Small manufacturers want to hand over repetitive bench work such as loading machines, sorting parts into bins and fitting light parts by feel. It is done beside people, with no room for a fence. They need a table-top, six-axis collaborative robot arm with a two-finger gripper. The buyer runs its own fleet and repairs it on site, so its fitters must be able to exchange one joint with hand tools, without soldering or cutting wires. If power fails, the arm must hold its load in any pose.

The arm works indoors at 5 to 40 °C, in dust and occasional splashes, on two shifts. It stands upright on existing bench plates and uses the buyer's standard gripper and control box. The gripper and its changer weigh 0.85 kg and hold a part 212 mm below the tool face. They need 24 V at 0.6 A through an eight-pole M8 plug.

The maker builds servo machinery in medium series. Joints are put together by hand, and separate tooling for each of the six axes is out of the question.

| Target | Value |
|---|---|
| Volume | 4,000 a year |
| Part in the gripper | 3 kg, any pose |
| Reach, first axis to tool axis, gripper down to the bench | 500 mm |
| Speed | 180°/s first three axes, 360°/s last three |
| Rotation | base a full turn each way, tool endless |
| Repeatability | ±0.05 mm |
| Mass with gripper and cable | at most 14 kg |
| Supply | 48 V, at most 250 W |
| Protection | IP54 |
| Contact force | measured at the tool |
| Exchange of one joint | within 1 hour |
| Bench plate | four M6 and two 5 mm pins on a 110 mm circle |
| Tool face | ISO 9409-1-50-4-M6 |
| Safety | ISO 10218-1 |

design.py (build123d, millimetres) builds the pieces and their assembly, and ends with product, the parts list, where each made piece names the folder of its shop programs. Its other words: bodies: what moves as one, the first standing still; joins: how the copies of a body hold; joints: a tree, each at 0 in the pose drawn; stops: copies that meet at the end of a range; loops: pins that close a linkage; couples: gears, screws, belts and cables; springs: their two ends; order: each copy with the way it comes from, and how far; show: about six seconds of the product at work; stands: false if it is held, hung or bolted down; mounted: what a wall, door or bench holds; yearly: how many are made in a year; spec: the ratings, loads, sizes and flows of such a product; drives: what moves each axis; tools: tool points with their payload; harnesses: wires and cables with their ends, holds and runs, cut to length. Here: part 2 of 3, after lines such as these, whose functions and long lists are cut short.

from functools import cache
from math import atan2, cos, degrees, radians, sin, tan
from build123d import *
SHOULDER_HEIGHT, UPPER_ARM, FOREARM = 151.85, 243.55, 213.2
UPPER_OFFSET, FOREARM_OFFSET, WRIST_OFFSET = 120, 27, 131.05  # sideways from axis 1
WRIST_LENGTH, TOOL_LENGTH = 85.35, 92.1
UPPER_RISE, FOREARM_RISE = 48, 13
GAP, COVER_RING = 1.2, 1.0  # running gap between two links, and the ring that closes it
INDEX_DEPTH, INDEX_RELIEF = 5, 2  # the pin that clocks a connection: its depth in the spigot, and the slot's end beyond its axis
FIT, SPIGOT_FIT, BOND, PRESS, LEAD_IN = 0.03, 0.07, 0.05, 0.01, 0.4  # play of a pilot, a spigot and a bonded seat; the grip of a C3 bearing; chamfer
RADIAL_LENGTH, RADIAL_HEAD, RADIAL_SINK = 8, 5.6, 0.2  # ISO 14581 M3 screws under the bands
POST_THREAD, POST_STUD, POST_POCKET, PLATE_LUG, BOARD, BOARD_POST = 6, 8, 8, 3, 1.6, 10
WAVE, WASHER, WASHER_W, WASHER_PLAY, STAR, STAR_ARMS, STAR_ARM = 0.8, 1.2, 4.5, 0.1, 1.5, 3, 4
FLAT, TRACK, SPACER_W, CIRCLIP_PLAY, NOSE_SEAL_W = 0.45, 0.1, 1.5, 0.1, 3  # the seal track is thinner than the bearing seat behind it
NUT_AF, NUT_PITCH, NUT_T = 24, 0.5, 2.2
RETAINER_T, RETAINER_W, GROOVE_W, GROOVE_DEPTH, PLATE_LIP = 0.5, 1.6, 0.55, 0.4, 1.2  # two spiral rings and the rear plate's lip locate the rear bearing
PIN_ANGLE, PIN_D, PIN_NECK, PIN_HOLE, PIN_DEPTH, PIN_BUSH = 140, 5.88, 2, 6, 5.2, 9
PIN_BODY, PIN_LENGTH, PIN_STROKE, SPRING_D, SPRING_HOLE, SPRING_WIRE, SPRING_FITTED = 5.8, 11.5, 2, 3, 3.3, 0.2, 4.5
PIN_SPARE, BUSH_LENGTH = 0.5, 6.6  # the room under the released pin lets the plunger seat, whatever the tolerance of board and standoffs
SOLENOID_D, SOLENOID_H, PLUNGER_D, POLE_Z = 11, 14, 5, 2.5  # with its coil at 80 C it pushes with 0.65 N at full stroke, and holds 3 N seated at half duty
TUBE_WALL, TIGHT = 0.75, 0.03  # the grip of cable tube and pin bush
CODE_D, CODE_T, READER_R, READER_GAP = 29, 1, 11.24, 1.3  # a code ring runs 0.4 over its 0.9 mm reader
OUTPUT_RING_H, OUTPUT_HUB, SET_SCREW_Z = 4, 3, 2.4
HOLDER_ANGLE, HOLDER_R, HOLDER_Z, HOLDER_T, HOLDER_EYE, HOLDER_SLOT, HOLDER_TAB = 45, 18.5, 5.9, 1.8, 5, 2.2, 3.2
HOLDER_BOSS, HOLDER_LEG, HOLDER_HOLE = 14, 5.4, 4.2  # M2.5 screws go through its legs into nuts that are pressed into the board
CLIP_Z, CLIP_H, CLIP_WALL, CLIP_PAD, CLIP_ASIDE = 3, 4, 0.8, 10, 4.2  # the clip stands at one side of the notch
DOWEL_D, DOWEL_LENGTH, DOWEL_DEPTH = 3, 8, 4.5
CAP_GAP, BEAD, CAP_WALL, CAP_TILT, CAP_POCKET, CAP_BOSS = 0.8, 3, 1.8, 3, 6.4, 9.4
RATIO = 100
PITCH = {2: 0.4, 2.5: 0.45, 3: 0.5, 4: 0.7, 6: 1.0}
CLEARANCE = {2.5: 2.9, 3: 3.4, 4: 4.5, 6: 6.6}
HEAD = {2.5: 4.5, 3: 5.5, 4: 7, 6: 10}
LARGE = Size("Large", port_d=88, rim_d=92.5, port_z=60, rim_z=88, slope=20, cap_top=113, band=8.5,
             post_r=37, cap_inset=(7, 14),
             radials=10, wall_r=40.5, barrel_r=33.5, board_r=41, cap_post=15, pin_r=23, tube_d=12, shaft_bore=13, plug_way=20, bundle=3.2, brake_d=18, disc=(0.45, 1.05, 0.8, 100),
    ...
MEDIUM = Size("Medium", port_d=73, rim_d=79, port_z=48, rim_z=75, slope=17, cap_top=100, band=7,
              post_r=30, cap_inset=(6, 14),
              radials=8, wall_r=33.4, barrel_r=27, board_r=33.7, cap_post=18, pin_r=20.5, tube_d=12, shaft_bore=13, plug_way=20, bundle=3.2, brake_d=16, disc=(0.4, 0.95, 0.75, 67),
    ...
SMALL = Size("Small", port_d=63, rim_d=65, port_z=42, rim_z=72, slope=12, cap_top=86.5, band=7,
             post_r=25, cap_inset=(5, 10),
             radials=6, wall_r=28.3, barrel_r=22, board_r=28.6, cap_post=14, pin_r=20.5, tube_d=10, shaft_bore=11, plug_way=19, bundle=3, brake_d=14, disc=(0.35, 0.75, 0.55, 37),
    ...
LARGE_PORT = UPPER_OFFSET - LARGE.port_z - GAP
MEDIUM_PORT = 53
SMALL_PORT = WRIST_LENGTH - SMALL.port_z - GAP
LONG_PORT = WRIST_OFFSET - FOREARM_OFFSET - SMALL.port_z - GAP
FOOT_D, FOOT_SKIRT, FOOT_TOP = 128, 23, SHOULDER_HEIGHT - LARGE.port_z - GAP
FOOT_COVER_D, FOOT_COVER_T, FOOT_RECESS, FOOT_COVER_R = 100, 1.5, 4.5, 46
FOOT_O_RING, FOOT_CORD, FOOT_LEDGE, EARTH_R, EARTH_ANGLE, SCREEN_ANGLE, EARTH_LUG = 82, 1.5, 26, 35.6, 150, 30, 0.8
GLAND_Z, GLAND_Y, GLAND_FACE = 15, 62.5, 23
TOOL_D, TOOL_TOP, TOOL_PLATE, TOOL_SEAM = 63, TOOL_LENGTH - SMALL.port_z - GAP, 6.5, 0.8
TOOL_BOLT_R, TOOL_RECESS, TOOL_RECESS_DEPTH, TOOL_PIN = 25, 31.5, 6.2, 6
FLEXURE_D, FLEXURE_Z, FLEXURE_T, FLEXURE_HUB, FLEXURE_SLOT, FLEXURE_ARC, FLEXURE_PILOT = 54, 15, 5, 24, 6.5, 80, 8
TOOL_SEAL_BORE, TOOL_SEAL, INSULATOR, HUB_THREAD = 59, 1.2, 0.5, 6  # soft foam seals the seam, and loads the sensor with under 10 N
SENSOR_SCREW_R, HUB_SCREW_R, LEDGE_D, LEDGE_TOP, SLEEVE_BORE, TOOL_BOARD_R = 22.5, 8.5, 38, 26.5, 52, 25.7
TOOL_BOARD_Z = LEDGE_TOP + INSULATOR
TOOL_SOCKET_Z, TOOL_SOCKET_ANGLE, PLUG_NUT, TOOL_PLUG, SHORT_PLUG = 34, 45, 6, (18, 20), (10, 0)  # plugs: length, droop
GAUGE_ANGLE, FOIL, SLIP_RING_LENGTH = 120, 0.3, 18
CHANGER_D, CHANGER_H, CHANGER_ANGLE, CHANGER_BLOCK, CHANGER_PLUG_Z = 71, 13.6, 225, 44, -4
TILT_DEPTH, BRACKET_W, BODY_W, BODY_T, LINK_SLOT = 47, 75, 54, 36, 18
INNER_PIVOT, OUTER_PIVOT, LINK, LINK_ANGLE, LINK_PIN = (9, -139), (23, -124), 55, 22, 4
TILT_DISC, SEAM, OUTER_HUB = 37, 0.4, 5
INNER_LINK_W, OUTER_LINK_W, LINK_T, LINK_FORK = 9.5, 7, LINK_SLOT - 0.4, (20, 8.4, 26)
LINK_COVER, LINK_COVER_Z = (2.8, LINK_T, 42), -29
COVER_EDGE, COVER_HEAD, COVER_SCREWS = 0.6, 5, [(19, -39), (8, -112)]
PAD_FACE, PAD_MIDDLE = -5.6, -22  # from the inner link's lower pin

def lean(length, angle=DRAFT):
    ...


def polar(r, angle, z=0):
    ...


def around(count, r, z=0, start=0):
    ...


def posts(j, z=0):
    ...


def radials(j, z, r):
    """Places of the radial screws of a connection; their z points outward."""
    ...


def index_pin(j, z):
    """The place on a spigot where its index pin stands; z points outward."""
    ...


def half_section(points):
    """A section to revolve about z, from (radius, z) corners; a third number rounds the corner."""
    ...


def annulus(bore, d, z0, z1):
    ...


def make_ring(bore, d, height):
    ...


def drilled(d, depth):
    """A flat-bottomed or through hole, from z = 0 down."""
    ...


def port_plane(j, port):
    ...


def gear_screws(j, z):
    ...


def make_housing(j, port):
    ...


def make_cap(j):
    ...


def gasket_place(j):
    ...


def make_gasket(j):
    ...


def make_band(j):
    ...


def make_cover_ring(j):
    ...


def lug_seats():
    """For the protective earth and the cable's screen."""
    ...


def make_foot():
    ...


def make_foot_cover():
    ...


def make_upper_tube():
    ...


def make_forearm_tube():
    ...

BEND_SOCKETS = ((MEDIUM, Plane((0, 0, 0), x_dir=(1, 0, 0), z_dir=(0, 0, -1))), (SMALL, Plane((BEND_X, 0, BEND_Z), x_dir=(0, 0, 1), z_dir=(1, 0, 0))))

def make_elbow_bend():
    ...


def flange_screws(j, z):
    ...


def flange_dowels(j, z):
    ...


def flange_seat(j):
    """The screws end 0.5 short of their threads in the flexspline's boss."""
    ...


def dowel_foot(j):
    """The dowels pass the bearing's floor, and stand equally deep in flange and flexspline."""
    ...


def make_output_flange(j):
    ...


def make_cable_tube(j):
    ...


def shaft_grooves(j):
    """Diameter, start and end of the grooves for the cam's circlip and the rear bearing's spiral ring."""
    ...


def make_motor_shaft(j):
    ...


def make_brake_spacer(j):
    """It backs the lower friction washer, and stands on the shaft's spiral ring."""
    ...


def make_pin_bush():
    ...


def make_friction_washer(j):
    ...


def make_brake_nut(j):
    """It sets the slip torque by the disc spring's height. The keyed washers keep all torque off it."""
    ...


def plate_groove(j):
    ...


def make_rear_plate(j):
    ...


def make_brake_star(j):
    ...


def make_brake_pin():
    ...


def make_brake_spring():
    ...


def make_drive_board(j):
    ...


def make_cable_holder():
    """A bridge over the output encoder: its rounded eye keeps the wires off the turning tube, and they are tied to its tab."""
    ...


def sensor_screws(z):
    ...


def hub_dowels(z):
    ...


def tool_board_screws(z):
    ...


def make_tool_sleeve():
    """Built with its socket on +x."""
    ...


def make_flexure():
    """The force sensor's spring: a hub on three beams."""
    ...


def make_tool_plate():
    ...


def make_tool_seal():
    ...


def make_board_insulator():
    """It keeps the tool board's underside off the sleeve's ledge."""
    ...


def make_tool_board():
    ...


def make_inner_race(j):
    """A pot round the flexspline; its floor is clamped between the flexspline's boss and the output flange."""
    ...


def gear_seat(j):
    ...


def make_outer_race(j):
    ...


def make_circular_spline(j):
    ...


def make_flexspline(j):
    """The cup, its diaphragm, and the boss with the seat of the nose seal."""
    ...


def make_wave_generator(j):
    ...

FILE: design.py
@cache
def make_stator(j):
    """A laminated stack of twelve wound teeth."""
    bore, coil = j.rotor_d + 1, j.stator_d - 4
    with BuildPart() as stator:
        revolve(annulus(bore + 1.5, coil, j.stack_z - j.winding, j.stack_z + j.stack + j.winding))
        fillet(stator.edges().filter_by(GeomType.CIRCLE), 1.2)
        revolve(annulus(bore, j.stator_d, j.stack_z, j.stack_z + j.stack))
        with BuildSketch():
            with PolarLocations((bore + coil) / 4, 12, 15):
                Rectangle((coil - bore) / 2 + 0.4, 1)
        extrude(amount=j.barrel_top, mode=Mode.SUBTRACT)
    return stator.part


@cache
def make_rotor(j):
    """A steel sleeve with ten magnets."""
    with BuildPart() as rotor:
        with BuildSketch(Plane.XY.offset(j.stack_z)):
            Circle(j.rotor_d / 2)
            Circle(j.rotor_bore / 2, mode=Mode.SUBTRACT)
            with PolarLocations(j.rotor_d / 2, 10):
                Rectangle(3.4, 0.8, mode=Mode.SUBTRACT)
        extrude(amount=j.stack)
    return rotor.part


def bearing_split(j):
    return j.shaft_d + 0.32 * (j.bearing_d - j.shaft_d)


def ball_row(j, play=0):
    with BuildSketch(Plane.XZ) as sketch:
        with Locations(((j.shaft_d + j.bearing_d) / 4, j.bearing_w / 2)):
            Circle(0.13 * (j.bearing_d - j.shaft_d) + play)
    return sketch.sketch


@cache
def make_bearing_inner(j):
    with BuildPart() as ring:
        revolve(annulus(j.shaft_d, bearing_split(j), 0, j.bearing_w))
        revolve(ball_row(j, 0.02), mode=Mode.SUBTRACT)
    return ring.part


@cache
def make_bearing_outer(j):
    with BuildPart() as ring:
        revolve(annulus(j.bearing_d - bearing_split(j) + j.shaft_d, j.bearing_d, 0, j.bearing_w))
        revolve(annulus(bearing_split(j) + 0.1, j.bearing_d, 0.3, j.bearing_w - 0.3))
        revolve(ball_row(j))
    return ring.part


@cache
def make_lip_seal(bore, d, w):
    r, lip = d / 2, bore / 2 - TRACK
    with BuildPart() as seal:
        revolve(half_section([(r, 0), (r, w), (lip + 0.6, w), (lip, 0.9), (lip, 0.4), (lip + 0.9, 0.4), (lip + 1.3, w - 1), (r - 1, w - 1), (r - 1, 0)]))
    return seal.part


@cache
def make_circlip(j):
    groove, thick = j.circlip
    with BuildPart() as circlip:
        with BuildSketch():
            Circle(groove / 2 + 2)
            with Locations((0, groove / 2 + 1.8)), GridLocations(4, 0, 2, 1):
                Circle(1.7)
                Circle(0.85, mode=Mode.SUBTRACT)
            Circle(groove / 2, mode=Mode.SUBTRACT)
            Rectangle(0.8, groove, align=(Align.CENTER, Align.MIN), mode=Mode.SUBTRACT)
        extrude(amount=thick)
    return circlip.part


@cache
def split_ring(bore, gap):
    """One turn of flat wire."""
    with BuildPart() as ring:
        with BuildSketch():
            Circle(bore / 2 + RETAINER_W)
            Circle(bore / 2, mode=Mode.SUBTRACT)
            Rectangle(gap, bore, align=(Align.CENTER, Align.MIN), mode=Mode.SUBTRACT)
        extrude(amount=RETAINER_T)
    return ring.part


def make_shaft_retainer(j):
    return split_ring(shaft_grooves(j)[1][0], 0.8)


def make_bore_retainer(j):
    return split_ring(plate_groove(j)[0] - 2 * RETAINER_W, 3)


def make_wave_spring(j):
    return make_ring(j.seal_d + 0.2, j.bearing_d - 0.2, WAVE)


@cache
def make_o_ring(bore, cord=1):
    with BuildPart() as ring:
        Torus((bore + cord) / 2, cord / 2)
    return ring.part


@cache
def make_disc_spring(j):
    inner, outer, sheet, fitted = j.brake_d / 2 + 0.1, j.washer_d / 2, j.disc[0], j.nut_z - j.disc_z
    with BuildPart() as spring:
        revolve(half_section([(inner, fitted - sheet), (outer - 0.5, 0), (outer, 0), (outer, sheet), (inner + 0.5, fitted), (inner, fitted)]))
    return spring.part


@cache
def make_output_ring(j):
    with BuildPart() as ring:
        revolve(annulus(0, CODE_D, 0, CODE_T))
        revolve(annulus(0, j.tube_d + 2 * OUTPUT_HUB, 0, OUTPUT_RING_H))
        revolve(annulus(0, j.tube_d + TIGHT + PRESS, 0, OUTPUT_RING_H), mode=Mode.SUBTRACT)
        with Locations(ring_screw(j)):
            add(drilled(2, OUTPUT_HUB + 1), mode=Mode.SUBTRACT)
    return ring.part


def ring_screw(j):
    return Pos(-(j.tube_d + TIGHT) / 2 - OUTPUT_HUB, 0, SET_SCREW_Z) * Rot(0, -90, 0)


def wall_at(j, z):
    return j.wall_r + lean(z - j.floor)


def clip_centre(j):
    z = j.board_top + CLIP_Z
    return Vector(wall_at(j, z) - CLIP_WALL - 0.2 - j.bundle / 2, 0, z)


def clip_place(j):
    return Rot(0, 0, -degrees(CLIP_ASIDE / wall_at(j, j.board_top)))


def clip_eye(j):
    return (clip_place(j) * Pos(clip_centre(j))).position


@cache
def make_wire_clip(j):
    """A split loop on an adhesive pad, which takes the curve of the housing's wall."""
    centre = clip_centre(j)
    low, high = centre.Z - CLIP_PAD / 2, centre.Z + CLIP_PAD / 2
    with BuildPart() as clip:
        revolve(Rot(0, 0, 180) * half_section([(wall_at(j, low) - CLIP_WALL, low), (wall_at(j, low), low), (wall_at(j, high), high), (wall_at(j, high) - CLIP_WALL, high)]))
        with Locations(centre):
            Box(CLIP_PAD, CLIP_PAD, 2 * CLIP_PAD, mode=Mode.INTERSECT)
            Cylinder(j.bundle / 2 + CLIP_WALL, CLIP_H)
            Cylinder(j.bundle / 2, CLIP_H, mode=Mode.SUBTRACT)
            Box(0.8, j.bundle, CLIP_H, align=(Align.CENTER, Align.MIN, Align.CENTER), mode=Mode.SUBTRACT)
    return clip.part


def armature(play, top):
    """The plunger's iron with its 60 degree cone, or the room that it moves in."""
    tip, r = PIN_NECK / 2 + 0.2, PLUNGER_D / 2 + play
    return half_section([(0, POLE_Z), (tip, POLE_Z), (r, POLE_Z + lean(r - tip, 60)), (r, top), (0, top)])


@cache
def make_solenoid():
    with BuildPart() as solenoid:
        revolve(annulus(PIN_NECK + 0.1, SOLENOID_D, 0, SOLENOID_H))
        revolve(armature(0.05, SOLENOID_H - 1), mode=Mode.SUBTRACT)
    return solenoid.part


@cache
def make_plunger():
    with BuildPart() as plunger:
        revolve(annulus(0, PIN_NECK, PIN_SPARE + PIN_LENGTH - PIN_DEPTH - BOARD_POST - BOARD, SOLENOID_H + 0.5))
        revolve(armature(0, SOLENOID_H - 1 - PIN_STROKE))
    return plunger.part


@cache
def make_slip_ring_case():
    with BuildPart() as case:
        revolve(annulus(0, SMALL.tube_bore - BOND, -SLIP_RING_LENGTH, 0))
        revolve(annulus(0, SMALL.tube_d, 0, 0.4))
        revolve(annulus(0, 4.1, -16, 0.4), mode=Mode.SUBTRACT)
        revolve(annulus(0, 6.1, -16, -3), mode=Mode.SUBTRACT)
    return case.part


@cache
def make_slip_ring_spindle():
    collar = HOLDER_Z - READER_GAP - OUTPUT_RING_H
    with BuildPart() as spindle:
        revolve(annulus(0, 6, -15.95, -3.05))
        revolve(annulus(0, 4, -4, collar))
        with BuildSketch(Plane.XY.offset(collar)):  # its lug slides in the holder's slot
            Circle(HOLDER_EYE / 2 - 0.3)
            Rectangle(HOLDER_SLOT - BOND, HOLDER_BOSS / 2, align=(Align.CENTER, Align.MAX))
        extrude(amount=HOLDER_T)
    return spindle.part


@cache
def make_gauge_foil():
    with BuildPart() as foil:
        with BuildSketch():
            Circle(18)
            Circle(14.5, mode=Mode.SUBTRACT)
            with PolarLocations(15, 3):
                Rectangle(6, 3.5)
        extrude(amount=FOIL)
    return foil.part


# ---------------------------------------------------------------- fasteners and fittings

@cache
def make_cap_screw(d, length):
    with BuildPart() as screw:
        revolve(half_section([(0, -length), (d / 2 - 0.3, -length), (d / 2, 0.3 - length), (d / 2, 0), (HEAD[d] / 2, 0), (HEAD[d] / 2, 0.9 * d), (HEAD[d] / 2 - 0.1 * d, d), (0, d)]))
        with BuildSketch(Plane.XY.offset(d)):
            RegularPolygon(0.4 * d, 6, major_radius=False)
        extrude(amount=-0.55 * d, mode=Mode.SUBTRACT)
    return screw.part


@cache
def make_pan_screw(d=3, length=6, torx=False):
    r, (head, high) = d / 2, {2.5: (2.5, 2.1), 3: (2.8, 2.4)}[d]
    with BuildPart() as screw:
        revolve(half_section([(0, -length), (r - 0.3, -length), (r, 0.3 - length), (r, 0), (head, 0), (head, high, head / 2), (0, high)]))
        with BuildSketch(Plane.XY.offset(high)):
            for angle in (0, 60, 120) if torx else (0, 90):
                Rectangle(2.8 if torx else d, 0.9 if torx else 0.7, rotation=angle)
        extrude(amount=-1.4, mode=Mode.SUBTRACT)
    return screw.part


@cache
def make_radial_screw():
    with BuildPart() as screw:
        revolve(half_section([(0, -RADIAL_LENGTH), (1.2, -RADIAL_LENGTH), (1.5, 0.3 - RADIAL_LENGTH), (1.5, 1.5 - RADIAL_HEAD / 2), (RADIAL_HEAD / 2, 0), (0, 0)]))
        with BuildSketch():
            for angle in (0, 60, 120):
                Rectangle(2.6, 0.9, rotation=angle)
        extrude(amount=-1, mode=Mode.SUBTRACT)
    return screw.part


@cache
def make_standoff(height, stud):
    with BuildPart() as standoff:
        with BuildSketch():
            RegularPolygon(2.5, 6, major_radius=False, rotation=30)
        extrude(amount=height)
        revolve(annulus(0, 3, -stud, 0))
        revolve(annulus(0, 3, height - POST_THREAD, height), mode=Mode.SUBTRACT)
    return standoff.part


@cache
def make_clinch_nut():
    with BuildPart() as nut:
        revolve(annulus(2.5, 6.3, 0, 1.5))
        revolve(annulus(2.5, HOLDER_HOLE, -0.9, 0))
    return nut.part


@cache
def make_set_screw():
    with BuildPart() as screw:
        revolve(half_section([(0, -OUTPUT_HUB), (0.75, -OUTPUT_HUB), (1, 0.25 - OUTPUT_HUB), (1, 0), (0, 0)]))
        with BuildSketch():
            RegularPolygon(0.45, 6, major_radius=False)
        extrude(amount=-1.2, mode=Mode.SUBTRACT)
    return screw.part


@cache
def make_dowel(d, length):
    with BuildPart() as dowel:
        revolve(annulus(0, d, 0, length))
        chamfer(dowel.edges().filter_by(GeomType.CIRCLE), 0.1 * d)
    return dowel.part


@cache
def make_gland():
    with BuildPart() as gland:
        revolve(half_section([(0, -8), (8, -8), (8, 0), (7.6, 0), (7.6, 5.5), (10.6, 5.5), (10.6, 19), (7.6, 25), (0, 25)]))
        with BuildSketch():
            RegularPolygon(9.5, 6, major_radius=False)
        extrude(amount=3.5)
        revolve(annulus(0, 8, -8, 25), mode=Mode.SUBTRACT)
    return gland.part


@cache
def make_tool_socket():
    with BuildPart() as socket:
        revolve(annulus(0, 8, -7, 6.5))
        revolve(annulus(0, 10, 0, 1.5))
        with BuildSketch(Plane.XY.offset(6.5)):
            Circle(0.35)
            with PolarLocations(1.9, 7):
                Circle(0.35)
        extrude(amount=-4, mode=Mode.SUBTRACT)
    return socket.part


@cache
def make_plug(length, droop):
    """A moulded M8 cable plug, from its mouth to the end of its boot."""
    with BuildPart() as plug:
        revolve(half_section([(4, 0), (4.9, 0), (4.9, PLUG_NUT), (0, PLUG_NUT), (0, 5), (4, 5)]))
        with BuildSketch(Plane.XY.offset(PLUG_NUT)):
            Circle(4.7)
        with BuildSketch(boot_end(length, droop)):
            Circle(3.2)
        loft()
    return plug.part


def boot_end(length, droop):
    return Pos(0, 0, PLUG_NUT) * Rot(0, droop, 0) * Pos(0, 0, length - PLUG_NUT)


# ---------------------------------------------------------------- changer and gripper, bought

@cache
def make_changer():
    r, pilot = CHANGER_D / 2, (TOOL_RECESS - FIT) / 2
    with BuildPart() as changer:
        revolve(half_section([(0, 3), (pilot - 0.5, 3), (pilot, 2.5), (pilot, 0), (r, 0, 2), (r, -CHANGER_H), (r - 3, -CHANGER_H), (r - 3, 3 - CHANGER_H), (0, 3 - CHANGER_H)]))
        with Locations(around(4, TOOL_BOLT_R, 0, 45)):
            add(drilled(CLEARANCE[6], 4), mode=Mode.SUBTRACT)
        with Locations(around(4, TOOL_BOLT_R, -4, 45)):
            add(drilled(11, CHANGER_H), mode=Mode.SUBTRACT)
        with Locations((0, TOOL_BOLT_R)):
            add(drilled(TOOL_PIN, 5), mode=Mode.SUBTRACT)
    return changer.part


@cache
def make_changer_socket():
    with BuildPart() as block:
        with BuildSketch(Plane.XZ):
            Polygon((30, -10), (CHANGER_BLOCK - 3, -10), (CHANGER_BLOCK, -8.5), (CHANGER_BLOCK, 5), (30, 5), align=None)
        extrude(amount=8, both=True)
        fillet(block.edges().filter_by(Axis.X), 2)
        Cylinder(CHANGER_D / 2, 40, mode=Mode.SUBTRACT)
        with Locations(Pos(CHANGER_BLOCK + 5, 0, CHANGER_PLUG_Z) * Rot(0, 90, 0)):
            add(drilled(8, 5))
    return block.part


@cache
def make_gripper_bracket():
    with BuildPart() as bracket:
        with BuildSketch(Plane.YZ):
            with Locations((0, -TILT_DEPTH)):
                Circle(21)
                Trapezoid(42, TILT_DEPTH - 21, 72, align=(Align.CENTER, Align.MIN))
        extrude(amount=BRACKET_W / 2, both=True)
        chamfer(bracket.faces().filter_by(Axis.X).edges(), 1.5)
        with Locations((0, 0, -TILT_DEPTH)):
            Box(BODY_W + 4, 50, 60, mode=Mode.SUBTRACT)
        with BuildSketch(Plane.YZ.offset(BODY_W / 2), Plane.YZ.offset(-BODY_W / 2 - 2)):
            with Locations((0, -TILT_DEPTH)):
                Circle(12)
        extrude(amount=2)
        r = CHANGER_D / 2
        revolve(half_section([(0, 2.5 - CHANGER_H), (r - 3.05, 2.5 - CHANGER_H), (r - 3.05, -CHANGER_H), (r, -CHANGER_H), (r, -23, 4), (r - 4, -28), (0, -28)]))
        with BuildSketch(Plane.YZ.offset(BRACKET_W / 2), Plane.YZ.offset(-BRACKET_W / 2)):  # the seam round each tilt disc
            with Locations((0, -TILT_DEPTH)):
                Circle(TILT_DISC / 2 + SEAM)
                Circle(TILT_DISC / 2, mode=Mode.SUBTRACT)
        extrude(amount=SEAM, both=True, mode=Mode.SUBTRACT)
        with BuildSketch(Plane.YZ.offset(BRACKET_W / 2), Plane.YZ.offset(-BRACKET_W / 2)):  # sockets of the tilt screws
            with Locations((0, -TILT_DEPTH)), GridLocations(30, 6, 2, 2):
                Circle(1.3)
        extrude(amount=1.5, both=True, mode=Mode.SUBTRACT)
    return bracket.part


def both_sides(points):
    return [*points, *[(-x, z) for x, z in points[::-1]]]


@cache
def make_gripper_body():
    half = BODY_W / 2
    with BuildPart() as body:
        with BuildSketch(Plane.XZ) as outline:
            Polygon(both_sides([(20, -147), (half + 6, -126), (half, -106), (half, -30)]), align=None)
            fillet(outline.vertices().group_by(Axis.Y)[-1], 9)
            fillet(outline.vertices().filter_by(lambda v: v.Y < -100), 20)
        extrude(amount=BODY_T / 2, both=True)
        chamfer(body.faces().filter_by(Axis.Y).edges(), 3)
        for side in body.faces().filter_by(Axis.Y):  # the seam round each cover
            rim = side.outer_wire()
            extrude(Face(rim.offset_2d(-COVER_EDGE), [rim.offset_2d(-COVER_EDGE - SEAM)]), amount=SEAM, both=True, mode=Mode.SUBTRACT)
        with Locations((0, 0, -135)):
            Box(80, LINK_SLOT, 40, mode=Mode.SUBTRACT)
        with BuildSketch(Plane.XZ):
            with Locations(both_sides([INNER_PIVOT, OUTER_PIVOT])):
                Circle(LINK_PIN / 2 - 0.03)
        extrude(amount=LINK_SLOT / 2, both=True)
        with BuildSketch(Plane.XZ.offset(BODY_T / 2), Plane.XZ.offset(-BODY_T / 2)):  # heads of the cover screws, and pivot ends
            with Locations(both_sides(COVER_SCREWS) + [(0, -136)]):
                Circle(COVER_HEAD / 2 + SEAM)
                Circle(COVER_HEAD / 2, mode=Mode.SUBTRACT)
                RegularPolygon(1, 6, major_radius=False)
            with Locations(both_sides([INNER_PIVOT])):
                Circle(1.5)
        extrude(amount=1, both=True, mode=Mode.SUBTRACT)
    return body.part


def cover_seats(width, sides):
    return [Pos(side * (width - LINK_COVER[0]) / 2, 0, LINK_COVER_Z) for side in sides]


LINK_COVERS = {INNER_PIVOT: cover_seats(INNER_LINK_W, (-1, 1)), OUTER_PIVOT: cover_seats(OUTER_LINK_W, (-1,))}


@cache
def make_link_cover():
    with BuildPart() as cover:
        Box(*LINK_COVER)
        with Locations((0, 0, -LINK - LINK_COVER_Z)):
            Box(*LINK_FORK, mode=Mode.SUBTRACT)
    return cover.part


def finger_link(width, hub, covers):
    """A link that hangs from its upper pin and is forked at the lower one, with recesses for its covers."""
    with BuildPart() as link:
        with BuildSketch(Plane.XZ):
            with Locations((0, -LINK / 2)):
                SlotCenterToCenter(LINK, width, rotation=90)
            Circle(hub)
            with Locations((0, 0), (0, -LINK)):
                Circle(LINK_PIN / 2, mode=Mode.SUBTRACT)
        extrude(amount=LINK_T / 2, both=True)
        with Locations((0, 0, -LINK)):
            Box(*LINK_FORK, mode=Mode.SUBTRACT)
        with Locations(covers):
            Box(*LINK_COVER, mode=Mode.SUBTRACT)
    return link.part


@cache
def make_inner_link():
    return finger_link(INNER_LINK_W, INNER_PIVOT[0] - 0.3, LINK_COVERS[INNER_PIVOT])


@cache
def make_outer_link():
    return finger_link(OUTER_LINK_W, OUTER_HUB, LINK_COVERS[OUTER_PIVOT])


@cache
def make_link_guard():
    """It covers the outer link and both its knuckles."""
    with BuildPart() as guard:
        with BuildSketch(Plane.XZ):
            Polygon((3.5, 5), (3.5, -3 - LINK), (6.5, -LINK), (6.5, 10 - LINK), (5.5, 14 - LINK), (5.5, -8), (6.5, -4), (6.5, 3), align=None)
            Circle(OUTER_HUB, mode=Mode.SUBTRACT)
            with Locations((0, -LINK)):
                Circle(OUTER_HUB - 0.4, mode=Mode.SUBTRACT)
        extrude(amount=LINK_T / 2, both=True)
    return guard.part


def fingertip(x, width, length):
    with BuildSketch(Plane.YZ.offset(x)) as sketch:
        with Locations((0, -7)):
            Rectangle(width, length, align=(Align.CENTER, Align.MAX))
        fillet(sketch.vertices().group_by(Axis.Y)[0], 0.45 * width)
    return sketch.sketch


@cache
def make_finger():
    outer = Vector(OUTER_PIVOT) - Vector(INNER_PIVOT)
    with BuildPart() as finger:
        with BuildSketch(Plane.XZ):
            SlotCenterPoint(outer / 2, outer, 8.4)
            Polygon((0, 0), (1, -8), (5, -8), (outer.X, outer.Y - 3), align=None)
        extrude(amount=4, both=True)
        with BuildSketch(Plane.XZ):
            with Locations((0, 0), outer):
                Circle(LINK_PIN / 2 - 0.03)
        extrude(amount=LINK_SLOT / 2, both=True)
        extrude(fingertip(1, 12, 26), amount=4)
        with BuildSketch(Plane.YZ.offset(5)):
            with Locations((0, -15), (0, -26)):
                Circle(1.5)
        extrude(amount=-2, mode=Mode.SUBTRACT)
    return finger.part


@cache
def make_finger_pad():
    with BuildPart() as pad:
        extrude(fingertip(PAD_FACE, 20, 30), amount=10.4)
        fillet(pad.faces().filter_by(Axis.X).edges(), 1.2)
        extrude(fingertip(1, 12, 26), amount=4, mode=Mode.SUBTRACT)
    return pad.part


# ---------------------------------------------------------------- places

GLAND = Location(Plane((0, GLAND_Y, GLAND_Z), x_dir=(1, 0, 0), z_dir=(0, 1, 0)))
TOOL_SOCKET = Rot(0, 0, TOOL_SOCKET_ANGLE) * Pos(TOOL_D / 2 - 0.6, 0, TOOL_SOCKET_Z) * Rot(0, 90, 0)
IN_SLEEVE = Rot(0, 0, -TOOL_SOCKET_ANGLE)
CHANGER_PLUG = Rot(0, 0, CHANGER_ANGLE) * Pos(CHANGER_BLOCK, 0, CHANGER_PLUG_Z) * Rot(0, 90, 0)

X, Y, Z = Vector(1, 0, 0), Vector(0, 1, 0), Vector(0, 0, 1)
UPPER_WAY, FORE_WAY = (-X).rotate(Axis.Y, UPPER_RISE), (-X).rotate(Axis.Y, FOREARM_RISE)
SHOULDER = Z * SHOULDER_HEIGHT - Y * UPPER_OFFSET
ELBOW = SHOULDER + UPPER_WAY * UPPER_ARM
WRIST_1 = ELBOW + Y * (UPPER_OFFSET - FOREARM_OFFSET) + FORE_WAY * FOREARM
WRIST_2 = WRIST_1 - Y * (WRIST_OFFSET - FOREARM_OFFSET)
WRIST_3 = WRIST_2 - X * WRIST_LENGTH
TOOL = Pos(WRIST_3 - Z * TOOL_LENGTH)


class Drive:
    """One joint in its place. frame: the housing's; output: the flange's; links: those that carry housing and flange."""

    def __init__(self, name, size, number, housing, port, centre, to_cap, to_port, clock, links):
        self.name, self.size, self.number, self.housing, self.axis, self.to_port = name, size, number, housing, to_cap, to_port
        self.link, self.output_link = links
        self.frame = Location(Plane(centre - to_cap * size.port_z, x_dir=to_port, z_dir=to_cap))
        self.output = Location(Plane(centre - to_cap * size.port_z, x_dir=clock, z_dir=to_cap))
        self.port = self.frame * Location(port_plane(size, port))

    def copy(self, piece):
        return f"{self.size.name} {piece}-{self.number}"

    def copies(self, piece, count):
        return [f"{self.size.name} {piece}-{(self.number - 1) * count + k + 1}" for k in range(count)]

    def common(self, piece, count=1):
        return [f"{piece}-{DRIVES.index(self) * count + k + 1}" for k in range(count)]

    def at(self, *point):
        return (self.frame * Pos(*point)).position


DRIVES = [Drive("base", LARGE, 1, "Large housing-1", LARGE_PORT, Z * SHOULDER_HEIGHT, Z, -Y, X, ("link 1", "foot")),
          Drive("shoulder", LARGE, 2, "Large housing-2", LARGE_PORT, SHOULDER, -Y, UPPER_WAY, Z, ("upper arm", "link 1")),
          Drive("elbow", MEDIUM, 1, "Medium housing-1", MEDIUM_PORT, ELBOW, -Y, -UPPER_WAY, FORE_WAY, ("upper arm", "forearm")),
          Drive("wrist 1", SMALL, 1, "Small housing-1", SMALL_PORT, WRIST_1, Y, -FORE_WAY, X, ("forearm", "link 4")),
          Drive("wrist 2", SMALL, 2, "Long neck housing-1", LONG_PORT, WRIST_2, X, Y, Z, ("link 4", "link 5")),
          Drive("wrist 3", SMALL, 3, "Small housing-2", SMALL_PORT, WRIST_3, Z, X, X, ("link 5", "tool"))]
J1, J2, J3, J4, J5, J6 = DRIVES
BEND = J3.output * Pos(0, 0, -GAP) * Rot(180, 0, 0)
BEND_PORT = BEND * Location(BEND_SOCKETS[1][1])
# The ten connections from the foot outward: size, face of the socket, link
SOCKETS = [(LARGE, Pos(0, 0, FOOT_TOP), "foot"), (LARGE, J1.port, "link 1"), (LARGE, J2.port, "upper arm"), (MEDIUM, J3.port, "upper arm"),
           (MEDIUM, J3.output * Pos(0, 0, -GAP), "forearm"), (SMALL, BEND_PORT, "forearm"), (SMALL, J4.port, "forearm"),
           (SMALL, J5.port, "link 4"), (SMALL, J6.port, "link 5"), (SMALL, TOOL * Pos(0, 0, TOOL_TOP), "tool")]
# The spigots that go into them
SPIGOTS = [J1.copy("output flange"), J2.copy("output flange"), "Upper arm tube-1", "Upper arm tube-1", J3.copy("output flange"), "Forearm tube-1", "Forearm tube-1",
           *[d.copy("output flange") for d in (J4, J5, J6)]]
HANDS = {"right": TOOL, "left": TOOL * Rot(0, 0, 180)}
LINK_REACH = (-Z * LINK).rotate(Axis.Y, -LINK_ANGLE)


def pivot(point):
    return Pos(point[0], 0, point[1])


def height(*levels):
    return [Pos(0, 0, z) for z in levels]


def housed(j, piece, places=(Pos(),)):
    """A piece in every joint of one size, placed from the housing."""
    return [d.frame * place * piece for d in DRIVES if d.size is j for place in places]


def driven(j, piece, places=(Pos(),)):
    """The same, placed from the output flange."""
    return [d.output * place * piece for d in DRIVES if d.size is j for place in places]


def at_pin(d, z):
    return d.frame * Pos(polar(d.size.pin_r, PIN_ANGLE, z))


def upward(places):
    return [place * Rot(180, 0, 0) for place in places]


if __name__ == "__main__":
    assembly = Compound(children=[
        make_foot(),  # Foot-1
        Pos(0, 0, FOOT_RECESS - FOOT_COVER_T) * make_foot_cover(),  # Foot cover-1
        *[p * make_pan_screw() for p in upward(around(4, FOOT_COVER_R, FOOT_RECESS - FOOT_COVER_T, 45))],  # Cover screw
        Pos(0, 0, FOOT_RECESS + 0.4 * FOOT_CORD) * make_o_ring(FOOT_O_RING, FOOT_CORD),  # Foot O ring-1
        *[p * Pos(0, 0, EARTH_LUG) * make_cap_screw(4, 6) for p in upward(lug_seats())],  # Earth screw
        GLAND * make_gland(),  # Cable gland-1
        J2.port * make_upper_tube(),  # Upper arm tube-1
        BEND * make_elbow_bend(),  # Elbow bend-1
        BEND_PORT * make_forearm_tube(),  # Forearm tube-1
        *housed(LARGE, make_housing(LARGE, LARGE_PORT)),  # Large housing
        J3.frame * make_housing(MEDIUM, MEDIUM_PORT),  # Medium housing-1
        *[d.frame * make_housing(SMALL, SMALL_PORT) for d in (J4, J6)],  # Small housing
        J5.frame * make_housing(SMALL, LONG_PORT),  # Long neck housing-1
        *housed(LARGE, make_cap(LARGE)),  # Large cap
        *housed(LARGE, make_gasket(LARGE), [gasket_place(LARGE)]),  # Large gasket
        *driven(LARGE, make_output_flange(LARGE)),  # Large output flange
        *driven(LARGE, make_cable_tube(LARGE), height(LARGE.tube_z)),  # Large cable tube
        *driven(LARGE, make_cover_ring(LARGE), height(-COVER_RING)),  # Large cover ring
        *driven(LARGE, make_inner_race(LARGE)),  # Large output bearing inner
        *driven(LARGE, make_flexspline(LARGE)),  # Large flexspline
        *driven(LARGE, make_cap_screw(*LARGE.flange_screws[1:3]), upward(flange_screws(LARGE, flange_seat(LARGE)))),  # Large flange screw
        *housed(LARGE, make_output_ring(LARGE), height(LARGE.board_top + READER_GAP)),  # Large output encoder ring
        *housed(LARGE, make_outer_race(LARGE)),  # Large output bearing outer
        *housed(LARGE, make_circular_spline(LARGE)),  # Large circular spline
        *housed(LARGE, make_cap_screw(*LARGE.gear_screws[1:3]), upward(gear_screws(LARGE, gear_seat(LARGE)))),  # Large gear screw
        *housed(LARGE, make_o_ring(LARGE.o_ring), height(LARGE.gear_top - 0.4)),  # Large O ring
        *housed(LARGE, make_wave_generator(LARGE)),  # Large wave generator
        *housed(LARGE, make_motor_shaft(LARGE)),  # Large motor shaft
        *housed(LARGE, make_circlip(LARGE), height(LARGE.groove_z + CIRCLIP_PLAY / 2)),  # Large circlip
        *driven(LARGE, make_lip_seal(LARGE.journal, LARGE.journal + 6, NOSE_SEAL_W), upward(height(LARGE.nose_seal_z + NOSE_SEAL_W))),  # Large nose seal
        *housed(LARGE, make_lip_seal(LARGE.shaft_d, LARGE.seal_d, LARGE.seal_w), height(LARGE.seal_z)),  # Large lip seal
        *housed(LARGE, make_bearing_inner(LARGE), height(LARGE.front_z, LARGE.rear_z)),  # Large motor bearing inner
        *housed(LARGE, make_bearing_outer(LARGE), height(LARGE.front_z, LARGE.rear_z)),  # Large motor bearing outer

        *housed(LARGE, make_wave_spring(LARGE), height(LARGE.wave_z)),  # Large bearing wave spring
        *housed(LARGE, make_shaft_retainer(LARGE), height(LARGE.rear_top)),  # Large shaft retaining ring
        *housed(LARGE, make_bore_retainer(LARGE), height(LARGE.rear_z - RETAINER_T)),  # Large bore retaining ring
        *housed(LARGE, make_stator(LARGE)),  # Large stator
        *housed(LARGE, make_rotor(LARGE)),  # Large rotor
        *housed(LARGE, make_rear_plate(LARGE)),  # Large rear plate
        *housed(LARGE, make_standoff(LARGE.board_post, POST_STUD), posts(LARGE, LARGE.lug_top)),  # Large board standoff
        *housed(LARGE, make_brake_spacer(LARGE), height(LARGE.rear_top + RETAINER_T)),  # Large brake spacer
        *housed(LARGE, make_friction_washer(LARGE), height(LARGE.brake_z, LARGE.disc_z - WASHER)),  # Large friction washer
        *housed(LARGE, make_brake_star(LARGE), [Rot(0, 0, PIN_ANGLE + 180 / STAR_ARMS) * Pos(0, 0, LARGE.brake_z + WASHER)]),  # Large brake star
        *housed(LARGE, make_disc_spring(LARGE), height(LARGE.disc_z)),  # Large brake disc spring
        *housed(LARGE, make_brake_nut(LARGE)),  # Large brake nut
        *housed(LARGE, make_ring(LARGE.code_bore, CODE_D, CODE_T), height(LARGE.code_z)),  # Large motor encoder ring
        *housed(LARGE, make_drive_board(LARGE), height(LARGE.board_z)),  # Large drive board
        *housed(LARGE, make_standoff(LARGE.cap_post, POST_THREAD), posts(LARGE, LARGE.board_top)),  # Large cap standoff
        *[face * Pos(0, 0, -j.band) * make_band(j) for j, face, _ in SOCKETS if j is LARGE],  # Large band
        *housed(MEDIUM, make_cap(MEDIUM)),  # Medium cap
        *housed(MEDIUM, make_gasket(MEDIUM), [gasket_place(MEDIUM)]),  # Medium gasket
        *driven(MEDIUM, make_output_flange(MEDIUM)),  # Medium output flange
        *driven(MEDIUM, make_cable_tube(MEDIUM), height(MEDIUM.tube_z)),  # Medium cable tube
        *driven(MEDIUM, make_cover_ring(MEDIUM), height(-COVER_RING)),  # Medium cover ring
        *driven(MEDIUM, make_inner_race(MEDIUM)),  # Medium output bearing inner
        *driven(MEDIUM, make_flexspline(MEDIUM)),  # Medium flexspline
        *driven(MEDIUM, make_cap_screw(*MEDIUM.flange_screws[1:3]), upward(flange_screws(MEDIUM, flange_seat(MEDIUM)))),  # Medium flange screw
        *housed(MEDIUM, make_output_ring(MEDIUM), height(MEDIUM.board_top + READER_GAP)),  # Medium output encoder ring
        *housed(MEDIUM, make_outer_race(MEDIUM)),  # Medium output bearing outer
        *housed(MEDIUM, make_circular_spline(MEDIUM)),  # Medium circular spline
        *housed(MEDIUM, make_cap_screw(*MEDIUM.gear_screws[1:3]), upward(gear_screws(MEDIUM, gear_seat(MEDIUM)))),  # Medium gear screw
        *housed(MEDIUM, make_o_ring(MEDIUM.o_ring), height(MEDIUM.gear_top - 0.4)),  # Medium O ring
        *housed(MEDIUM, make_wave_generator(MEDIUM)),  # Medium wave generator
        *housed(MEDIUM, make_motor_shaft(MEDIUM)),  # Medium motor shaft
        *housed(MEDIUM, make_circlip(MEDIUM), height(MEDIUM.groove_z + CIRCLIP_PLAY / 2)),  # Medium circlip
        *driven(MEDIUM, make_lip_seal(MEDIUM.journal, MEDIUM.journal + 6, NOSE_SEAL_W), upward(height(MEDIUM.nose_seal_z + NOSE_SEAL_W))),  # Medium nose seal
        *housed(MEDIUM, make_lip_seal(MEDIUM.shaft_d, MEDIUM.seal_d, MEDIUM.seal_w), height(MEDIUM.seal_z)),  # Medium lip seal
        *housed(MEDIUM, make_bearing_inner(MEDIUM), height(MEDIUM.front_z, MEDIUM.rear_z)),  # Medium motor bearing inner
        *housed(MEDIUM, make_bearing_outer(MEDIUM), height(MEDIUM.front_z, MEDIUM.rear_z)),  # Medium motor bearing outer
        *housed(MEDIUM, make_wave_spring(MEDIUM), height(MEDIUM.wave_z)),  # Medium bearing wave spring
        *housed(MEDIUM, make_shaft_retainer(MEDIUM), height(MEDIUM.rear_top)),  # Medium shaft retaining ring
        *housed(MEDIUM, make_bore_retainer(MEDIUM), height(MEDIUM.rear_z - RETAINER_T)),  # Medium bore retaining ring
        *housed(MEDIUM, make_stator(MEDIUM)),  # Medium stator
        *housed(MEDIUM, make_rotor(MEDIUM)),  # Medium rotor
        *housed(MEDIUM, make_rear_plate(MEDIUM)),  # Medium rear plate
        *housed(MEDIUM, make_standoff(MEDIUM.board_post, POST_STUD), posts(MEDIUM, MEDIUM.lug_top)),  # Medium board standoff
        *housed(MEDIUM, make_brake_spacer(MEDIUM), height(MEDIUM.rear_top + RETAINER_T)),  # Medium brake spacer
        *housed(MEDIUM, make_friction_washer(MEDIUM), height(MEDIUM.brake_z, MEDIUM.disc_z - WASHER)),  # Medium friction washer
        *housed(MEDIUM, make_brake_star(MEDIUM), [Rot(0, 0, PIN_ANGLE + 180 / STAR_ARMS) * Pos(0, 0, MEDIUM.brake_z + WASHER)]),  # Medium brake star
        *housed(MEDIUM, make_disc_spring(MEDIUM), height(MEDIUM.disc_z)),  # Medium brake disc spring
        *housed(MEDIUM, make_brake_nut(MEDIUM)),  # Medium brake nut
        *housed(MEDIUM, make_ring(MEDIUM.code_bore, CODE_D, CODE_T), height(MEDIUM.code_z)),  # Medium motor encoder ring
        *housed(MEDIUM, make_drive_board(MEDIUM), height(MEDIUM.board_z)),  # Medium drive board
        *housed(MEDIUM, make_standoff(MEDIUM.cap_post, POST_THREAD), posts(MEDIUM, MEDIUM.board_top)),  # Medium cap standoff
        *[face * Pos(0, 0, -j.band) * make_band(j) for j, face, _ in SOCKETS if j is MEDIUM],  # Medium band
        *housed(SMALL, make_cap(SMALL)),  # Small cap
        *housed(SMALL, make_gasket(SMALL), [gasket_place(SMALL)]),  # Small gasket
        *driven(SMALL, make_output_flange(SMALL)),  # Small output flange
        *driven(SMALL, make_cable_tube(SMALL), height(SMALL.tube_z)),  # Small cable tube
        *driven(SMALL, make_cover_ring(SMALL), height(-COVER_RING)),  # Small cover ring
        *driven(SMALL, make_inner_race(SMALL)),  # Small output bearing inner
        *driven(SMALL, make_flexspline(SMALL)),  # Small flexspline
        *driven(SMALL, make_cap_screw(*SMALL.flange_screws[1:3]), upward(flange_screws(SMALL, flange_seat(SMALL)))),  # Small flange screw
        *housed(SMALL, make_output_ring(SMALL), height(SMALL.board_top + READER_GAP)),  # Small output encoder ring
        *housed(SMALL, make_outer_race(SMALL)),  # Small output bearing outer
        *housed(SMALL, make_circular_spline(SMALL)),  # Small circular spline
        *housed(SMALL, make_cap_screw(*SMALL.gear_screws[1:3]), upward(gear_screws(SMALL, gear_seat(SMALL)))),  # Small gear screw
        *housed(SMALL, make_o_ring(SMALL.o_ring), height(SMALL.gear_top - 0.4)),  # Small O ring
        *housed(SMALL, make_wave_generator(SMALL)),  # Small wave generator
        *housed(SMALL, make_motor_shaft(SMALL)),  # Small motor shaft
        *housed(SMALL, make_circlip(SMALL), height(SMALL.groove_z + CIRCLIP_PLAY / 2)),  # Small circlip
        *driven(SMALL, make_lip_seal(SMALL.journal, SMALL.journal + 6, NOSE_SEAL_W), upward(height(SMALL.nose_seal_z + NOSE_SEAL_W))),  # Small nose seal
        *housed(SMALL, make_lip_seal(SMALL.shaft_d, SMALL.seal_d, SMALL.seal_w), height(SMALL.seal_z)),  # Small lip seal
        *housed(SMALL, make_bearing_inner(SMALL), height(SMALL.front_z, SMALL.rear_z)),  # Small motor bearing inner
        *housed(SMALL, make_bearing_outer(SMALL), height(SMALL.front_z, SMALL.rear_z)),  # Small motor bearing outer
        *housed(SMALL, make_wave_spring(SMALL), height(SMALL.wave_z)),  # Small bearing wave spring
        *housed(SMALL, make_shaft_retainer(SMALL), height(SMALL.rear_top)),  # Small shaft retaining ring
        *housed(SMALL, make_bore_retainer(SMALL), height(SMALL.rear_z - RETAINER_T)),  # Small bore retaining ring
        *housed(SMALL, make_stator(SMALL)),  # Small stator
        *housed(SMALL, make_rotor(SMALL)),  # Small rotor
        *housed(SMALL, make_rear_plate(SMALL)),  # Small rear plate
        *housed(SMALL, make_standoff(SMALL.board_post, POST_STUD), posts(SMALL, SMALL.lug_top)),  # Small board standoff
        *housed(SMALL, make_brake_spacer(SMALL), height(SMALL.rear_top + RETAINER_T)),  # Small brake spacer
        *housed(SMALL, make_friction_washer(SMALL), height(SMALL.brake_z, SMALL.disc_z - WASHER)),  # Small friction washer
        *housed(SMALL, make_brake_star(SMALL), [Rot(0, 0, PIN_ANGLE + 180 / STAR_ARMS) * Pos(0, 0, SMALL.brake_z + WASHER)]),  # Small brake star
        *housed(SMALL, make_disc_spring(SMALL), height(SMALL.disc_z)),  # Small brake disc spring
        *housed(SMALL, make_brake_nut(SMALL)),  # Small brake nut
        *housed(SMALL, make_ring(SMALL.code_bore, CODE_D, CODE_T), height(SMALL.code_z)),  # Small motor encoder ring
        *housed(SMALL, make_drive_board(SMALL), height(SMALL.board_z)),  # Small drive board
        *housed(SMALL, make_standoff(SMALL.cap_post, POST_THREAD), posts(SMALL, SMALL.board_top)),  # Small cap standoff
        *[face * Pos(0, 0, -j.band) * make_band(j) for j, face, _ in SOCKETS if j is SMALL],  # Small band
        *[face * p * make_radial_screw() for j, face, _ in SOCKETS for p in radials(j, -j.band / 2, j.seat_d / 2 - RADIAL_SINK)],  # Radial screw
        *[d.frame * p * make_pan_screw(torx=True) for d in DRIVES for p in posts(d.size, d.size.boss_z + CAP_WALL)],  # Cap screw
        *[face * index_pin(j, -j.band / 2) * Pos(0, 0, -INDEX_DEPTH) * make_dowel(DOWEL_D, DOWEL_LENGTH) for j, face, _ in SOCKETS],  # Index pin
        *[d.output * p * make_dowel(DOWEL_D, DOWEL_LENGTH) for d in DRIVES for p in flange_dowels(d.size, dowel_foot(d.size))],  # Flange dowel
        *[d.frame * Pos(0, 0, d.size.board_top + READER_GAP) * ring_screw(d.size) * make_set_screw() for d in DRIVES],  # Ring screw
        *[at_pin(d, d.size.plate_top - PIN_DEPTH) * make_pin_bush() for d in DRIVES],  # Brake pin bush
        *[at_pin(d, d.size.plate_top - PIN_DEPTH + PIN_SPARE) * make_brake_pin() for d in DRIVES],  # Brake pin
        *[at_pin(d, d.size.plate_top - PIN_DEPTH) * make_brake_spring() for d in DRIVES],  # Brake spring
        *[at_pin(d, d.size.board_top) * make_solenoid() for d in DRIVES],  # Solenoid
        *[at_pin(d, d.size.board_top) * make_plunger() for d in DRIVES],  # Solenoid plunger
        *[d.frame * Pos(0, 0, d.size.board_top) * Rot(0, 0, HOLDER_ANGLE) * make_cable_holder() for d in DRIVES],  # Cable holder
        *[d.frame * p * make_pan_screw(2.5, 12) for d in DRIVES for p in around(2, HOLDER_R, d.size.board_top + HOLDER_Z + HOLDER_T, HOLDER_ANGLE)],  # Holder screw
        *[d.frame * p * make_clinch_nut() for d in DRIVES for p in upward(around(2, HOLDER_R, d.size.board_z, HOLDER_ANGLE))],  # Holder nut
        *housed(LARGE, make_wire_clip(LARGE), [clip_place(LARGE)]),  # Large wire clip
        *housed(MEDIUM, make_wire_clip(MEDIUM), [clip_place(MEDIUM)]),  # Medium wire clip
        *housed(SMALL, make_wire_clip(SMALL), [clip_place(SMALL)]),  # Small wire clip
        J6.output * Pos(0, 0, SMALL.tube_top) * make_slip_ring_case(),  # Slip ring case-1
        J6.frame * Pos(0, 0, SMALL.tube_top) * Rot(0, 0, HOLDER_ANGLE) * make_slip_ring_spindle(),  # Slip ring spindle-1
        TOOL * Rot(0, 0, TOOL_SOCKET_ANGLE) * make_tool_sleeve(),  # Tool sleeve-1
        TOOL * Pos(0, 0, FLEXURE_Z) * make_flexure(),  # Sensor flexure-1
        TOOL * Pos(0, 0, FLEXURE_Z + FLEXURE_T) * make_gauge_foil(),  # Strain gauge foil-1
        TOOL * make_tool_plate(),  # Tool plate-1
        TOOL * Pos(0, 0, TOOL_PLATE + (TOOL_SEAM - TOOL_SEAL) / 2) * make_tool_seal(),  # Tool seal-1
        *[TOOL * p * make_dowel(DOWEL_D, DOWEL_LENGTH) for p in hub_dowels(FLEXURE_Z - DOWEL_DEPTH)],  # Hub dowel
        *[TOOL * p * make_cap_screw(3, 10) for p in upward(sensor_screws(FLEXURE_Z)) + around(6, HUB_SCREW_R, FLEXURE_Z + FLEXURE_T)],  # Sensor screw
        TOOL * Pos(0, 0, LEDGE_TOP) * make_board_insulator(),  # Board insulator-1
        TOOL * Pos(0, 0, TOOL_BOARD_Z) * make_tool_board(),  # Tool board-1
        *[TOOL * p * make_pan_screw(3, 8) for p in tool_board_screws(TOOL_BOARD_Z + BOARD)],  # Board screw
        TOOL * TOOL_SOCKET * make_tool_socket(),  # Tool socket-1
        TOOL * TOOL_SOCKET * Pos(0, 0, 1.5) * make_plug(*TOOL_PLUG),  # Tool plug-1
        TOOL * CHANGER_PLUG * make_plug(*SHORT_PLUG),  # Changer plug-1
        TOOL * make_changer(),  # Changer-1
        TOOL * Rot(0, 0, CHANGER_ANGLE) * make_changer_socket(),  # Changer socket-1
        TOOL * Pos(0, TOOL_BOLT_R, -5) * make_dowel(TOOL_PIN, 10),  # Changer dowel-1
        *[TOOL * p * make_cap_screw(6, 10) for p in upward(around(4, TOOL_BOLT_R, -4, 45))],  # Changer screw
        TOOL * make_gripper_bracket(),  # Gripper bracket-1
        TOOL * make_gripper_body(),  # Gripper body-1
        *[hand * pivot(INNER_PIVOT) * Rot(0, -LINK_ANGLE, 0) * make_inner_link() for hand in HANDS.values()],  # Inner link
        *[hand * pivot(OUTER_PIVOT) * Rot(0, -LINK_ANGLE, 0) * make_outer_link() for hand in HANDS.values()],  # Outer link
        *[hand * pivot(OUTER_PIVOT) * Rot(0, -LINK_ANGLE, 0) * make_link_guard() for hand in HANDS.values()],  # Link guard
        *[hand * pivot(at) * Rot(0, -LINK_ANGLE, 0) * p * make_link_cover() for hand in HANDS.values() for at in LINK_COVERS for p in LINK_COVERS[at]],  # Link cover
        *[hand * pivot(INNER_PIVOT) * Pos(LINK_REACH) * make_finger() for hand in HANDS.values()],  # Finger
        *[hand * pivot(INNER_PIVOT) * Pos(LINK_REACH) * make_finger_pad() for hand in HANDS.values()],  # Finger pad
    ])


# ---------------------------------------------------------------- pieces

GREY, BLUE, BRIGHT, DARK = "#8b8580 paint", "#a3cff0 plastic", "aluminium", "blackened steel"
GRIPPER = "two-finger servo gripper RG2 with quick changer, motor and lead screw, 110 mm, 40 N, 24 V 0.6 A"
SOLENOID = f"push solenoid {SOLENOID_D} x {SOLENOID_H} for board mounting, cone pole with residual shim, 6 V 1.2 W, pulled in at 12 V with 1 N at {PIN_STROKE} mm stroke"
CODE_RING = f"absolute magnetic nonius code ring {CODE_D}, 32 and 31 pole pairs,"
SLIP_RING = "capsule slip ring 8.5 x 18, 4 circuits, 60 V 2 A"


def made(name, material, finish, **more):
    return {name: {"folder": name.lower().replace(" ", "_"), "material": material, "finish": finish, **more}}


def bought(name, what, material, finish, grams, **more):
    return {name: {"bought": what, "material": material, "finish": finish, "grams": grams, **more}}


def thread(place, d, z0, z1, male=False, pitch=None):
    return {"male": male, "d": d, "pitch": pitch or PITCH[d], "from": (place * Pos(0, 0, z0)).position, "to": (place * Pos(0, 0, z1)).position}


def standoff(name, tall, stud):
    return bought(name, f"hex standoff M3 x {tall:g}, male-female, stud {stud:g}", "steel", "zinc steel", 2,
                  threads=[thread(Pos(), 3, 0, -stud, male=True), thread(Pos(), 3, tall, tall - POST_THREAD)])


# Gear units and motors are made to order. The cups are 25.5, 21 and 16 long, between the flat and the standard sets of their size,
# and bear a lasting load of about 45, 34 and 9 Nm, and 130, 90 and 42 Nm for a moment
# Estimated grams: output bearing inner and outer, circular spline, flexspline, wave generator, stator, rotor
GRAMS = {LARGE: (132, 148, 348, 50, 85, 280, 62), MEDIUM: (71, 76, 184, 38, 46, 150, 34), SMALL: (41, 46, 99, 20, 22, 72, 16)}


def joint_pieces(j):
    n, (inner, outer, ring, cup, cam, stator, rotor) = j.name, GRAMS[j]
    gear = f"strain wave reducer size {j.gear}, {RATIO}:1, hollow cup unit with self-aligning hub and sealed crossed roller bearing"
    motor = f"frameless servo motor {j.stator_d} x {j.stack}, 48 V {j.motor}"
    cup_threads = [thread(p, j.flange_screws[1], 0, j.cup_boss) for p in flange_screws(j, j.cup_z)]
    return {**made(f"{n} housing", "aluminium A380", GREY), **made(f"{n} cap", "PC-ABS", BLUE), **made(f"{n} gasket", "foam", "black rubber"),
            **made(f"{n} band", "rubber NBR", "black rubber"), **made(f"{n} cover ring", "acetal (POM)", "#c9c9c9 plastic"),
            **made(f"{n} output flange", "aluminium 7075-T6", BRIGHT), **made(f"{n} cable tube", "stainless steel 304", "stainless steel"),
            **made(f"{n} motor shaft", "alloy steel 42CrMo4", "steel", threads=[thread(Pos(), j.brake_d, j.disc_z, j.code_z, True, NUT_PITCH)]),
            **made(f"{n} rear plate", "aluminium 6061-T6", BRIGHT),
            **made(f"{n} brake star", "spring steel", DARK), **made(f"{n} drive board", "FR4", "#1c6b38 plastic"), **made(f"{n} friction washer", "phosphor bronze", "bronze"),
            **made(f"{n} brake spacer", "free-cutting steel 11SMnPb30", DARK), **made(f"{n} brake nut", "free-cutting steel 11SMnPb30", DARK, threads=[thread(Pos(), j.brake_d, j.nut_z, j.nut_z + NUT_T, pitch=NUT_PITCH)]),
            **bought(f"{n} output bearing inner", gear, "steel", "steel", inner), **bought(f"{n} output bearing outer", gear, "steel", "steel", outer),
            **bought(f"{n} circular spline", gear, "steel", DARK, ring), **bought(f"{n} flexspline", gear, "steel", "steel", cup, threads=cup_threads),
            **bought(f"{n} wave generator", gear, "steel", "steel", cam),
            **bought(f"{n} stator", motor, "steel", "copper", stator), **bought(f"{n} rotor", motor, "steel", DARK, rotor),
            **bought(f"{n} lip seal", f"radial shaft seal {j.shaft_d} x {j.seal_d} x {j.seal_w} NBR", "rubber NBR", "black rubber", 1),
            **bought(f"{n} bearing wave spring", f"wave spring washer for a {j.bearing_d} mm bearing, 1.5 free, {2.5 * j.bearing_d:g} N fitted", "spring steel", DARK, 0.4),
            **bought(f"{n} brake disc spring", "disc spring {:g} x {:g} x {}, {} free, set to {} with {} N".format(j.washer_d, j.brake_d + 0.2, *j.disc), "spring steel", DARK, 1),
            **bought(f"{n} shaft retaining ring", f"spiral retaining ring, single turn, external, {j.shaft_d} x {RETAINER_T}", "spring steel", DARK, 0.4, flexible=True),
            **bought(f"{n} bore retaining ring", f"spiral retaining ring, single turn, internal, {j.bearing_d} x {RETAINER_T}", "spring steel", DARK, 0.5, flexible=True),
            **bought(f"{n} nose seal", f"radial shaft seal {j.journal} x {j.journal + 6} x {NOSE_SEAL_W} NBR", "rubber NBR", "black rubber", 1),
            **bought(f"{n} circlip", f"circlip DIN 471 {j.nose_d} x {j.circlip[1]}", "spring steel", DARK, 1, flexible=True),
            **bought(f"{n} motor encoder ring", f"{CODE_RING} on a steel back, bore {j.code_bore:g}", "steel", DARK, 2.5),
            **bought(f"{n} output encoder ring", f"{CODE_RING} on a hub, bore {j.tube_d}", "steel", DARK, 8, threads=[thread(ring_screw(j), 2, 0, -OUTPUT_HUB)]),
            **bought(f"{n} wire clip", f"self-adhesive cable clip for a {j.bundle} mm bundle, 105 C", "PA6", "black plastic", 0.2),
            **standoff(f"{n} board standoff", j.board_post, POST_STUD), **standoff(f"{n} cap standoff", j.cap_post, POST_THREAD),
            f"{n} motor bearing inner": {"bought": f"BEARING {j.bearing}"}, f"{n} motor bearing outer": {"bought": f"BEARING {j.bearing}"},
            f"{n} O ring": {"bought": f"ORING {j.o_ring}x1"},
            f"{n} gear screw": {"bought": "ISO4762 M{}x{}".format(*j.gear_screws[1:3])},
            f"{n} flange screw": {"bought": "ISO4762 M{}x{}".format(*j.flange_screws[1:3])}}


# Gear, flange, radial and sensor screws, brake nuts, ring screws and board standoffs go in with thread locker, which also seals their holes
pieces = {**made("Foot", "aluminium 6061-T6", BRIGHT), **made("Foot cover", "aluminium 5052-H32", BRIGHT),
          **made("Upper arm tube", "aluminium 6061-T6", BRIGHT), **made("Forearm tube", "aluminium 6061-T6", BRIGHT),
          **made("Elbow bend", "aluminium A380", GREY), **made("Long neck housing", "aluminium A380", GREY),
          **joint_pieces(LARGE), **joint_pieces(MEDIUM), **joint_pieces(SMALL),
          **made("Brake pin", "alloy steel 42CrMo4", DARK), **made("Brake spring", "spring steel", "steel"), **made("Cable holder", "PA6", "black plastic"),
          **made("Brake pin bush", "alloy steel 42CrMo4", DARK), **made("Tool seal", "foam", "#c9c9c9 plastic"), **made("Board insulator", "PET", "white plastic"),
          **made("Tool sleeve", "aluminium 6061-T6", BRIGHT), **made("Tool plate", "aluminium 6061-T6", BRIGHT),
          **made("Sensor flexure", "aluminium 7075-T6", BRIGHT), **made("Tool board", "FR4", "#1c6b38 plastic"),
          **bought("Solenoid", SOLENOID, "steel", "zinc steel", 6), **bought("Solenoid plunger", SOLENOID, "steel", "steel", 1.2),
          **bought("Slip ring case", SLIP_RING, "PBT-GF30", "black plastic", 2), **bought("Slip ring spindle", SLIP_RING, "brass", "brass", 2),
          **bought("Strain gauge foil", "foil strain gauge array, six half bridges of 350 ohm and an unstrained one as their reference", "PET", "#c77b1e plastic", 0.3),
          **bought("Radial screw", "countersunk Torx screw ISO 14581 M3x8", "steel", DARK, 0.5, threads=[thread(Pos(), 3, -1.3, -RADIAL_LENGTH, male=True)]),
          **bought("Tool socket", "M8 panel socket with flange seal and leads, 8 poles, 30 V 1.5 A", "brass", "chrome", 5,
                   threads=[thread(Pos(), 8, 0, -7, male=True, pitch=1), thread(Pos(), 8, 1.5, 6.5, male=True, pitch=1)]),
          **bought("Tool plug", "moulded M8 cable plug, 8 poles", "TPU", "#4f86c6 plastic", 4, threads=[thread(Pos(), 8, 0, 5, pitch=1)]),
          **bought("Changer plug", "moulded M8 cable plug, 8 poles, short", "TPU", "#4f86c6 plastic", 3, threads=[thread(Pos(), 8, 0, 5, pitch=1)]),
          **bought("Changer", GRIPPER, "aluminium", "#134a9c paint", 60),
          **bought("Changer socket", GRIPPER, "PA6", "black plastic", 6, threads=[thread(Rot(0, 0, -CHANGER_ANGLE) * CHANGER_PLUG, 8, 0, 5, male=True, pitch=1)]),
          **bought("Gripper bracket", GRIPPER, "aluminium", BRIGHT, 200), **bought("Gripper body", GRIPPER, "aluminium", "#d6d5d2 paint", 440),
          **bought("Inner link", GRIPPER, "aluminium", BRIGHT, 20), **bought("Outer link", GRIPPER, "aluminium", BRIGHT, 16), **bought("Link cover", GRIPPER, "PA6", "black plastic", 2),
          **bought("Link guard", GRIPPER, "PA6", "black plastic", 3), **bought("Finger", GRIPPER, "steel", BRIGHT, 19), **bought("Finger pad", GRIPPER, "rubber EPDM", "black rubber", 6),
          **bought("Cap screw", "Torx pan head sealing screw M3x6, O-ring under the head", "steel", "stainless steel", 0.7, threads=[thread(Pos(), 3, 0, -6, male=True)]),
          "Holder screw": {"bought": "ISO7045 M2.5x12"}, "Holder nut": {"bought": "CLINCH M2.5"}, "Ring screw": {"bought": "ISO4026 M2x3"},
          "Earth screw": {"bought": "ISO4762 M4x6"}, "Cover screw": {"bought": "ISO7045 M3x6"}, "Board screw": {"bought": "ISO7045 M3x8"},
          "Sensor screw": {"bought": "ISO4762 M3x10"}, "Changer screw": {"bought": "ISO4762 M6x10"},
          **{pin: {"bought": f"ISO2338 {DOWEL_D}x{DOWEL_LENGTH}"} for pin in ("Flange dowel", "Index pin", "Hub dowel")}, "Changer dowel": {"bought": "ISO2338 6x10"},
          "Foot O ring": {"bought": f"ORING {FOOT_O_RING}x{FOOT_CORD}"}, "Cable gland": {"bought": "GLAND M16", "finish": "black plastic"}}

# ---------------------------------------------------------------- bodies, joins and joints


def numbered(piece, first, last):
    return [f"{piece}-{k}" for k in range(first, last + 1)]


def socket_screws(k):
    before = sum(j.radials for j, _, _ in SOCKETS[:k])
    return numbered("Radial screw", before + 1, before + SOCKETS[k][0].radials)


def socket_band(k):
    return f"{SOCKETS[k][0].name} band-{sum(j is SOCKETS[k][0] for j, _, _ in SOCKETS[:k + 1])}"


bodies = {"foot": ["Foot-1"], "link 1": [], "upper arm": ["Upper arm tube-1"], "forearm": ["Elbow bend-1", "Forearm tube-1"], "link 4": [], "link 5": ["Slip ring spindle-1"],
          "tool": ["Tool sleeve-1", "Sensor flexure-1", "Strain gauge foil-1", "Tool plate-1", "Tool seal-1", "Board insulator-1", "Tool board-1", "Tool socket-1", "Tool plug-1", "Slip ring case-1",
                   *numbered("Sensor screw", 1, 12), *numbered("Board screw", 1, 3), "Changer-1", "Changer socket-1", "Changer plug-1", "Changer dowel-1",
                   *numbered("Hub dowel", 1, 2), *numbered("Changer screw", 1, 4), "Gripper bracket-1", "Gripper body-1"]}
joins = [["Slip ring case-1", J6.copy("cable tube"), "glue"], ["Strain gauge foil-1", "Sensor flexure-1", "glue"], ["Changer dowel-1", "Changer-1", "press"],
         *[[dowel, "Tool plate-1", "press"] for dowel in numbered("Hub dowel", 1, 2)]]
ELBOW_RANGE = [FOREARM_RISE - UPPER_RISE + fold for fold in (-160, 160)]
axes, inner_joints, couples, stops, springs, drives = [], [], [], [], [], []
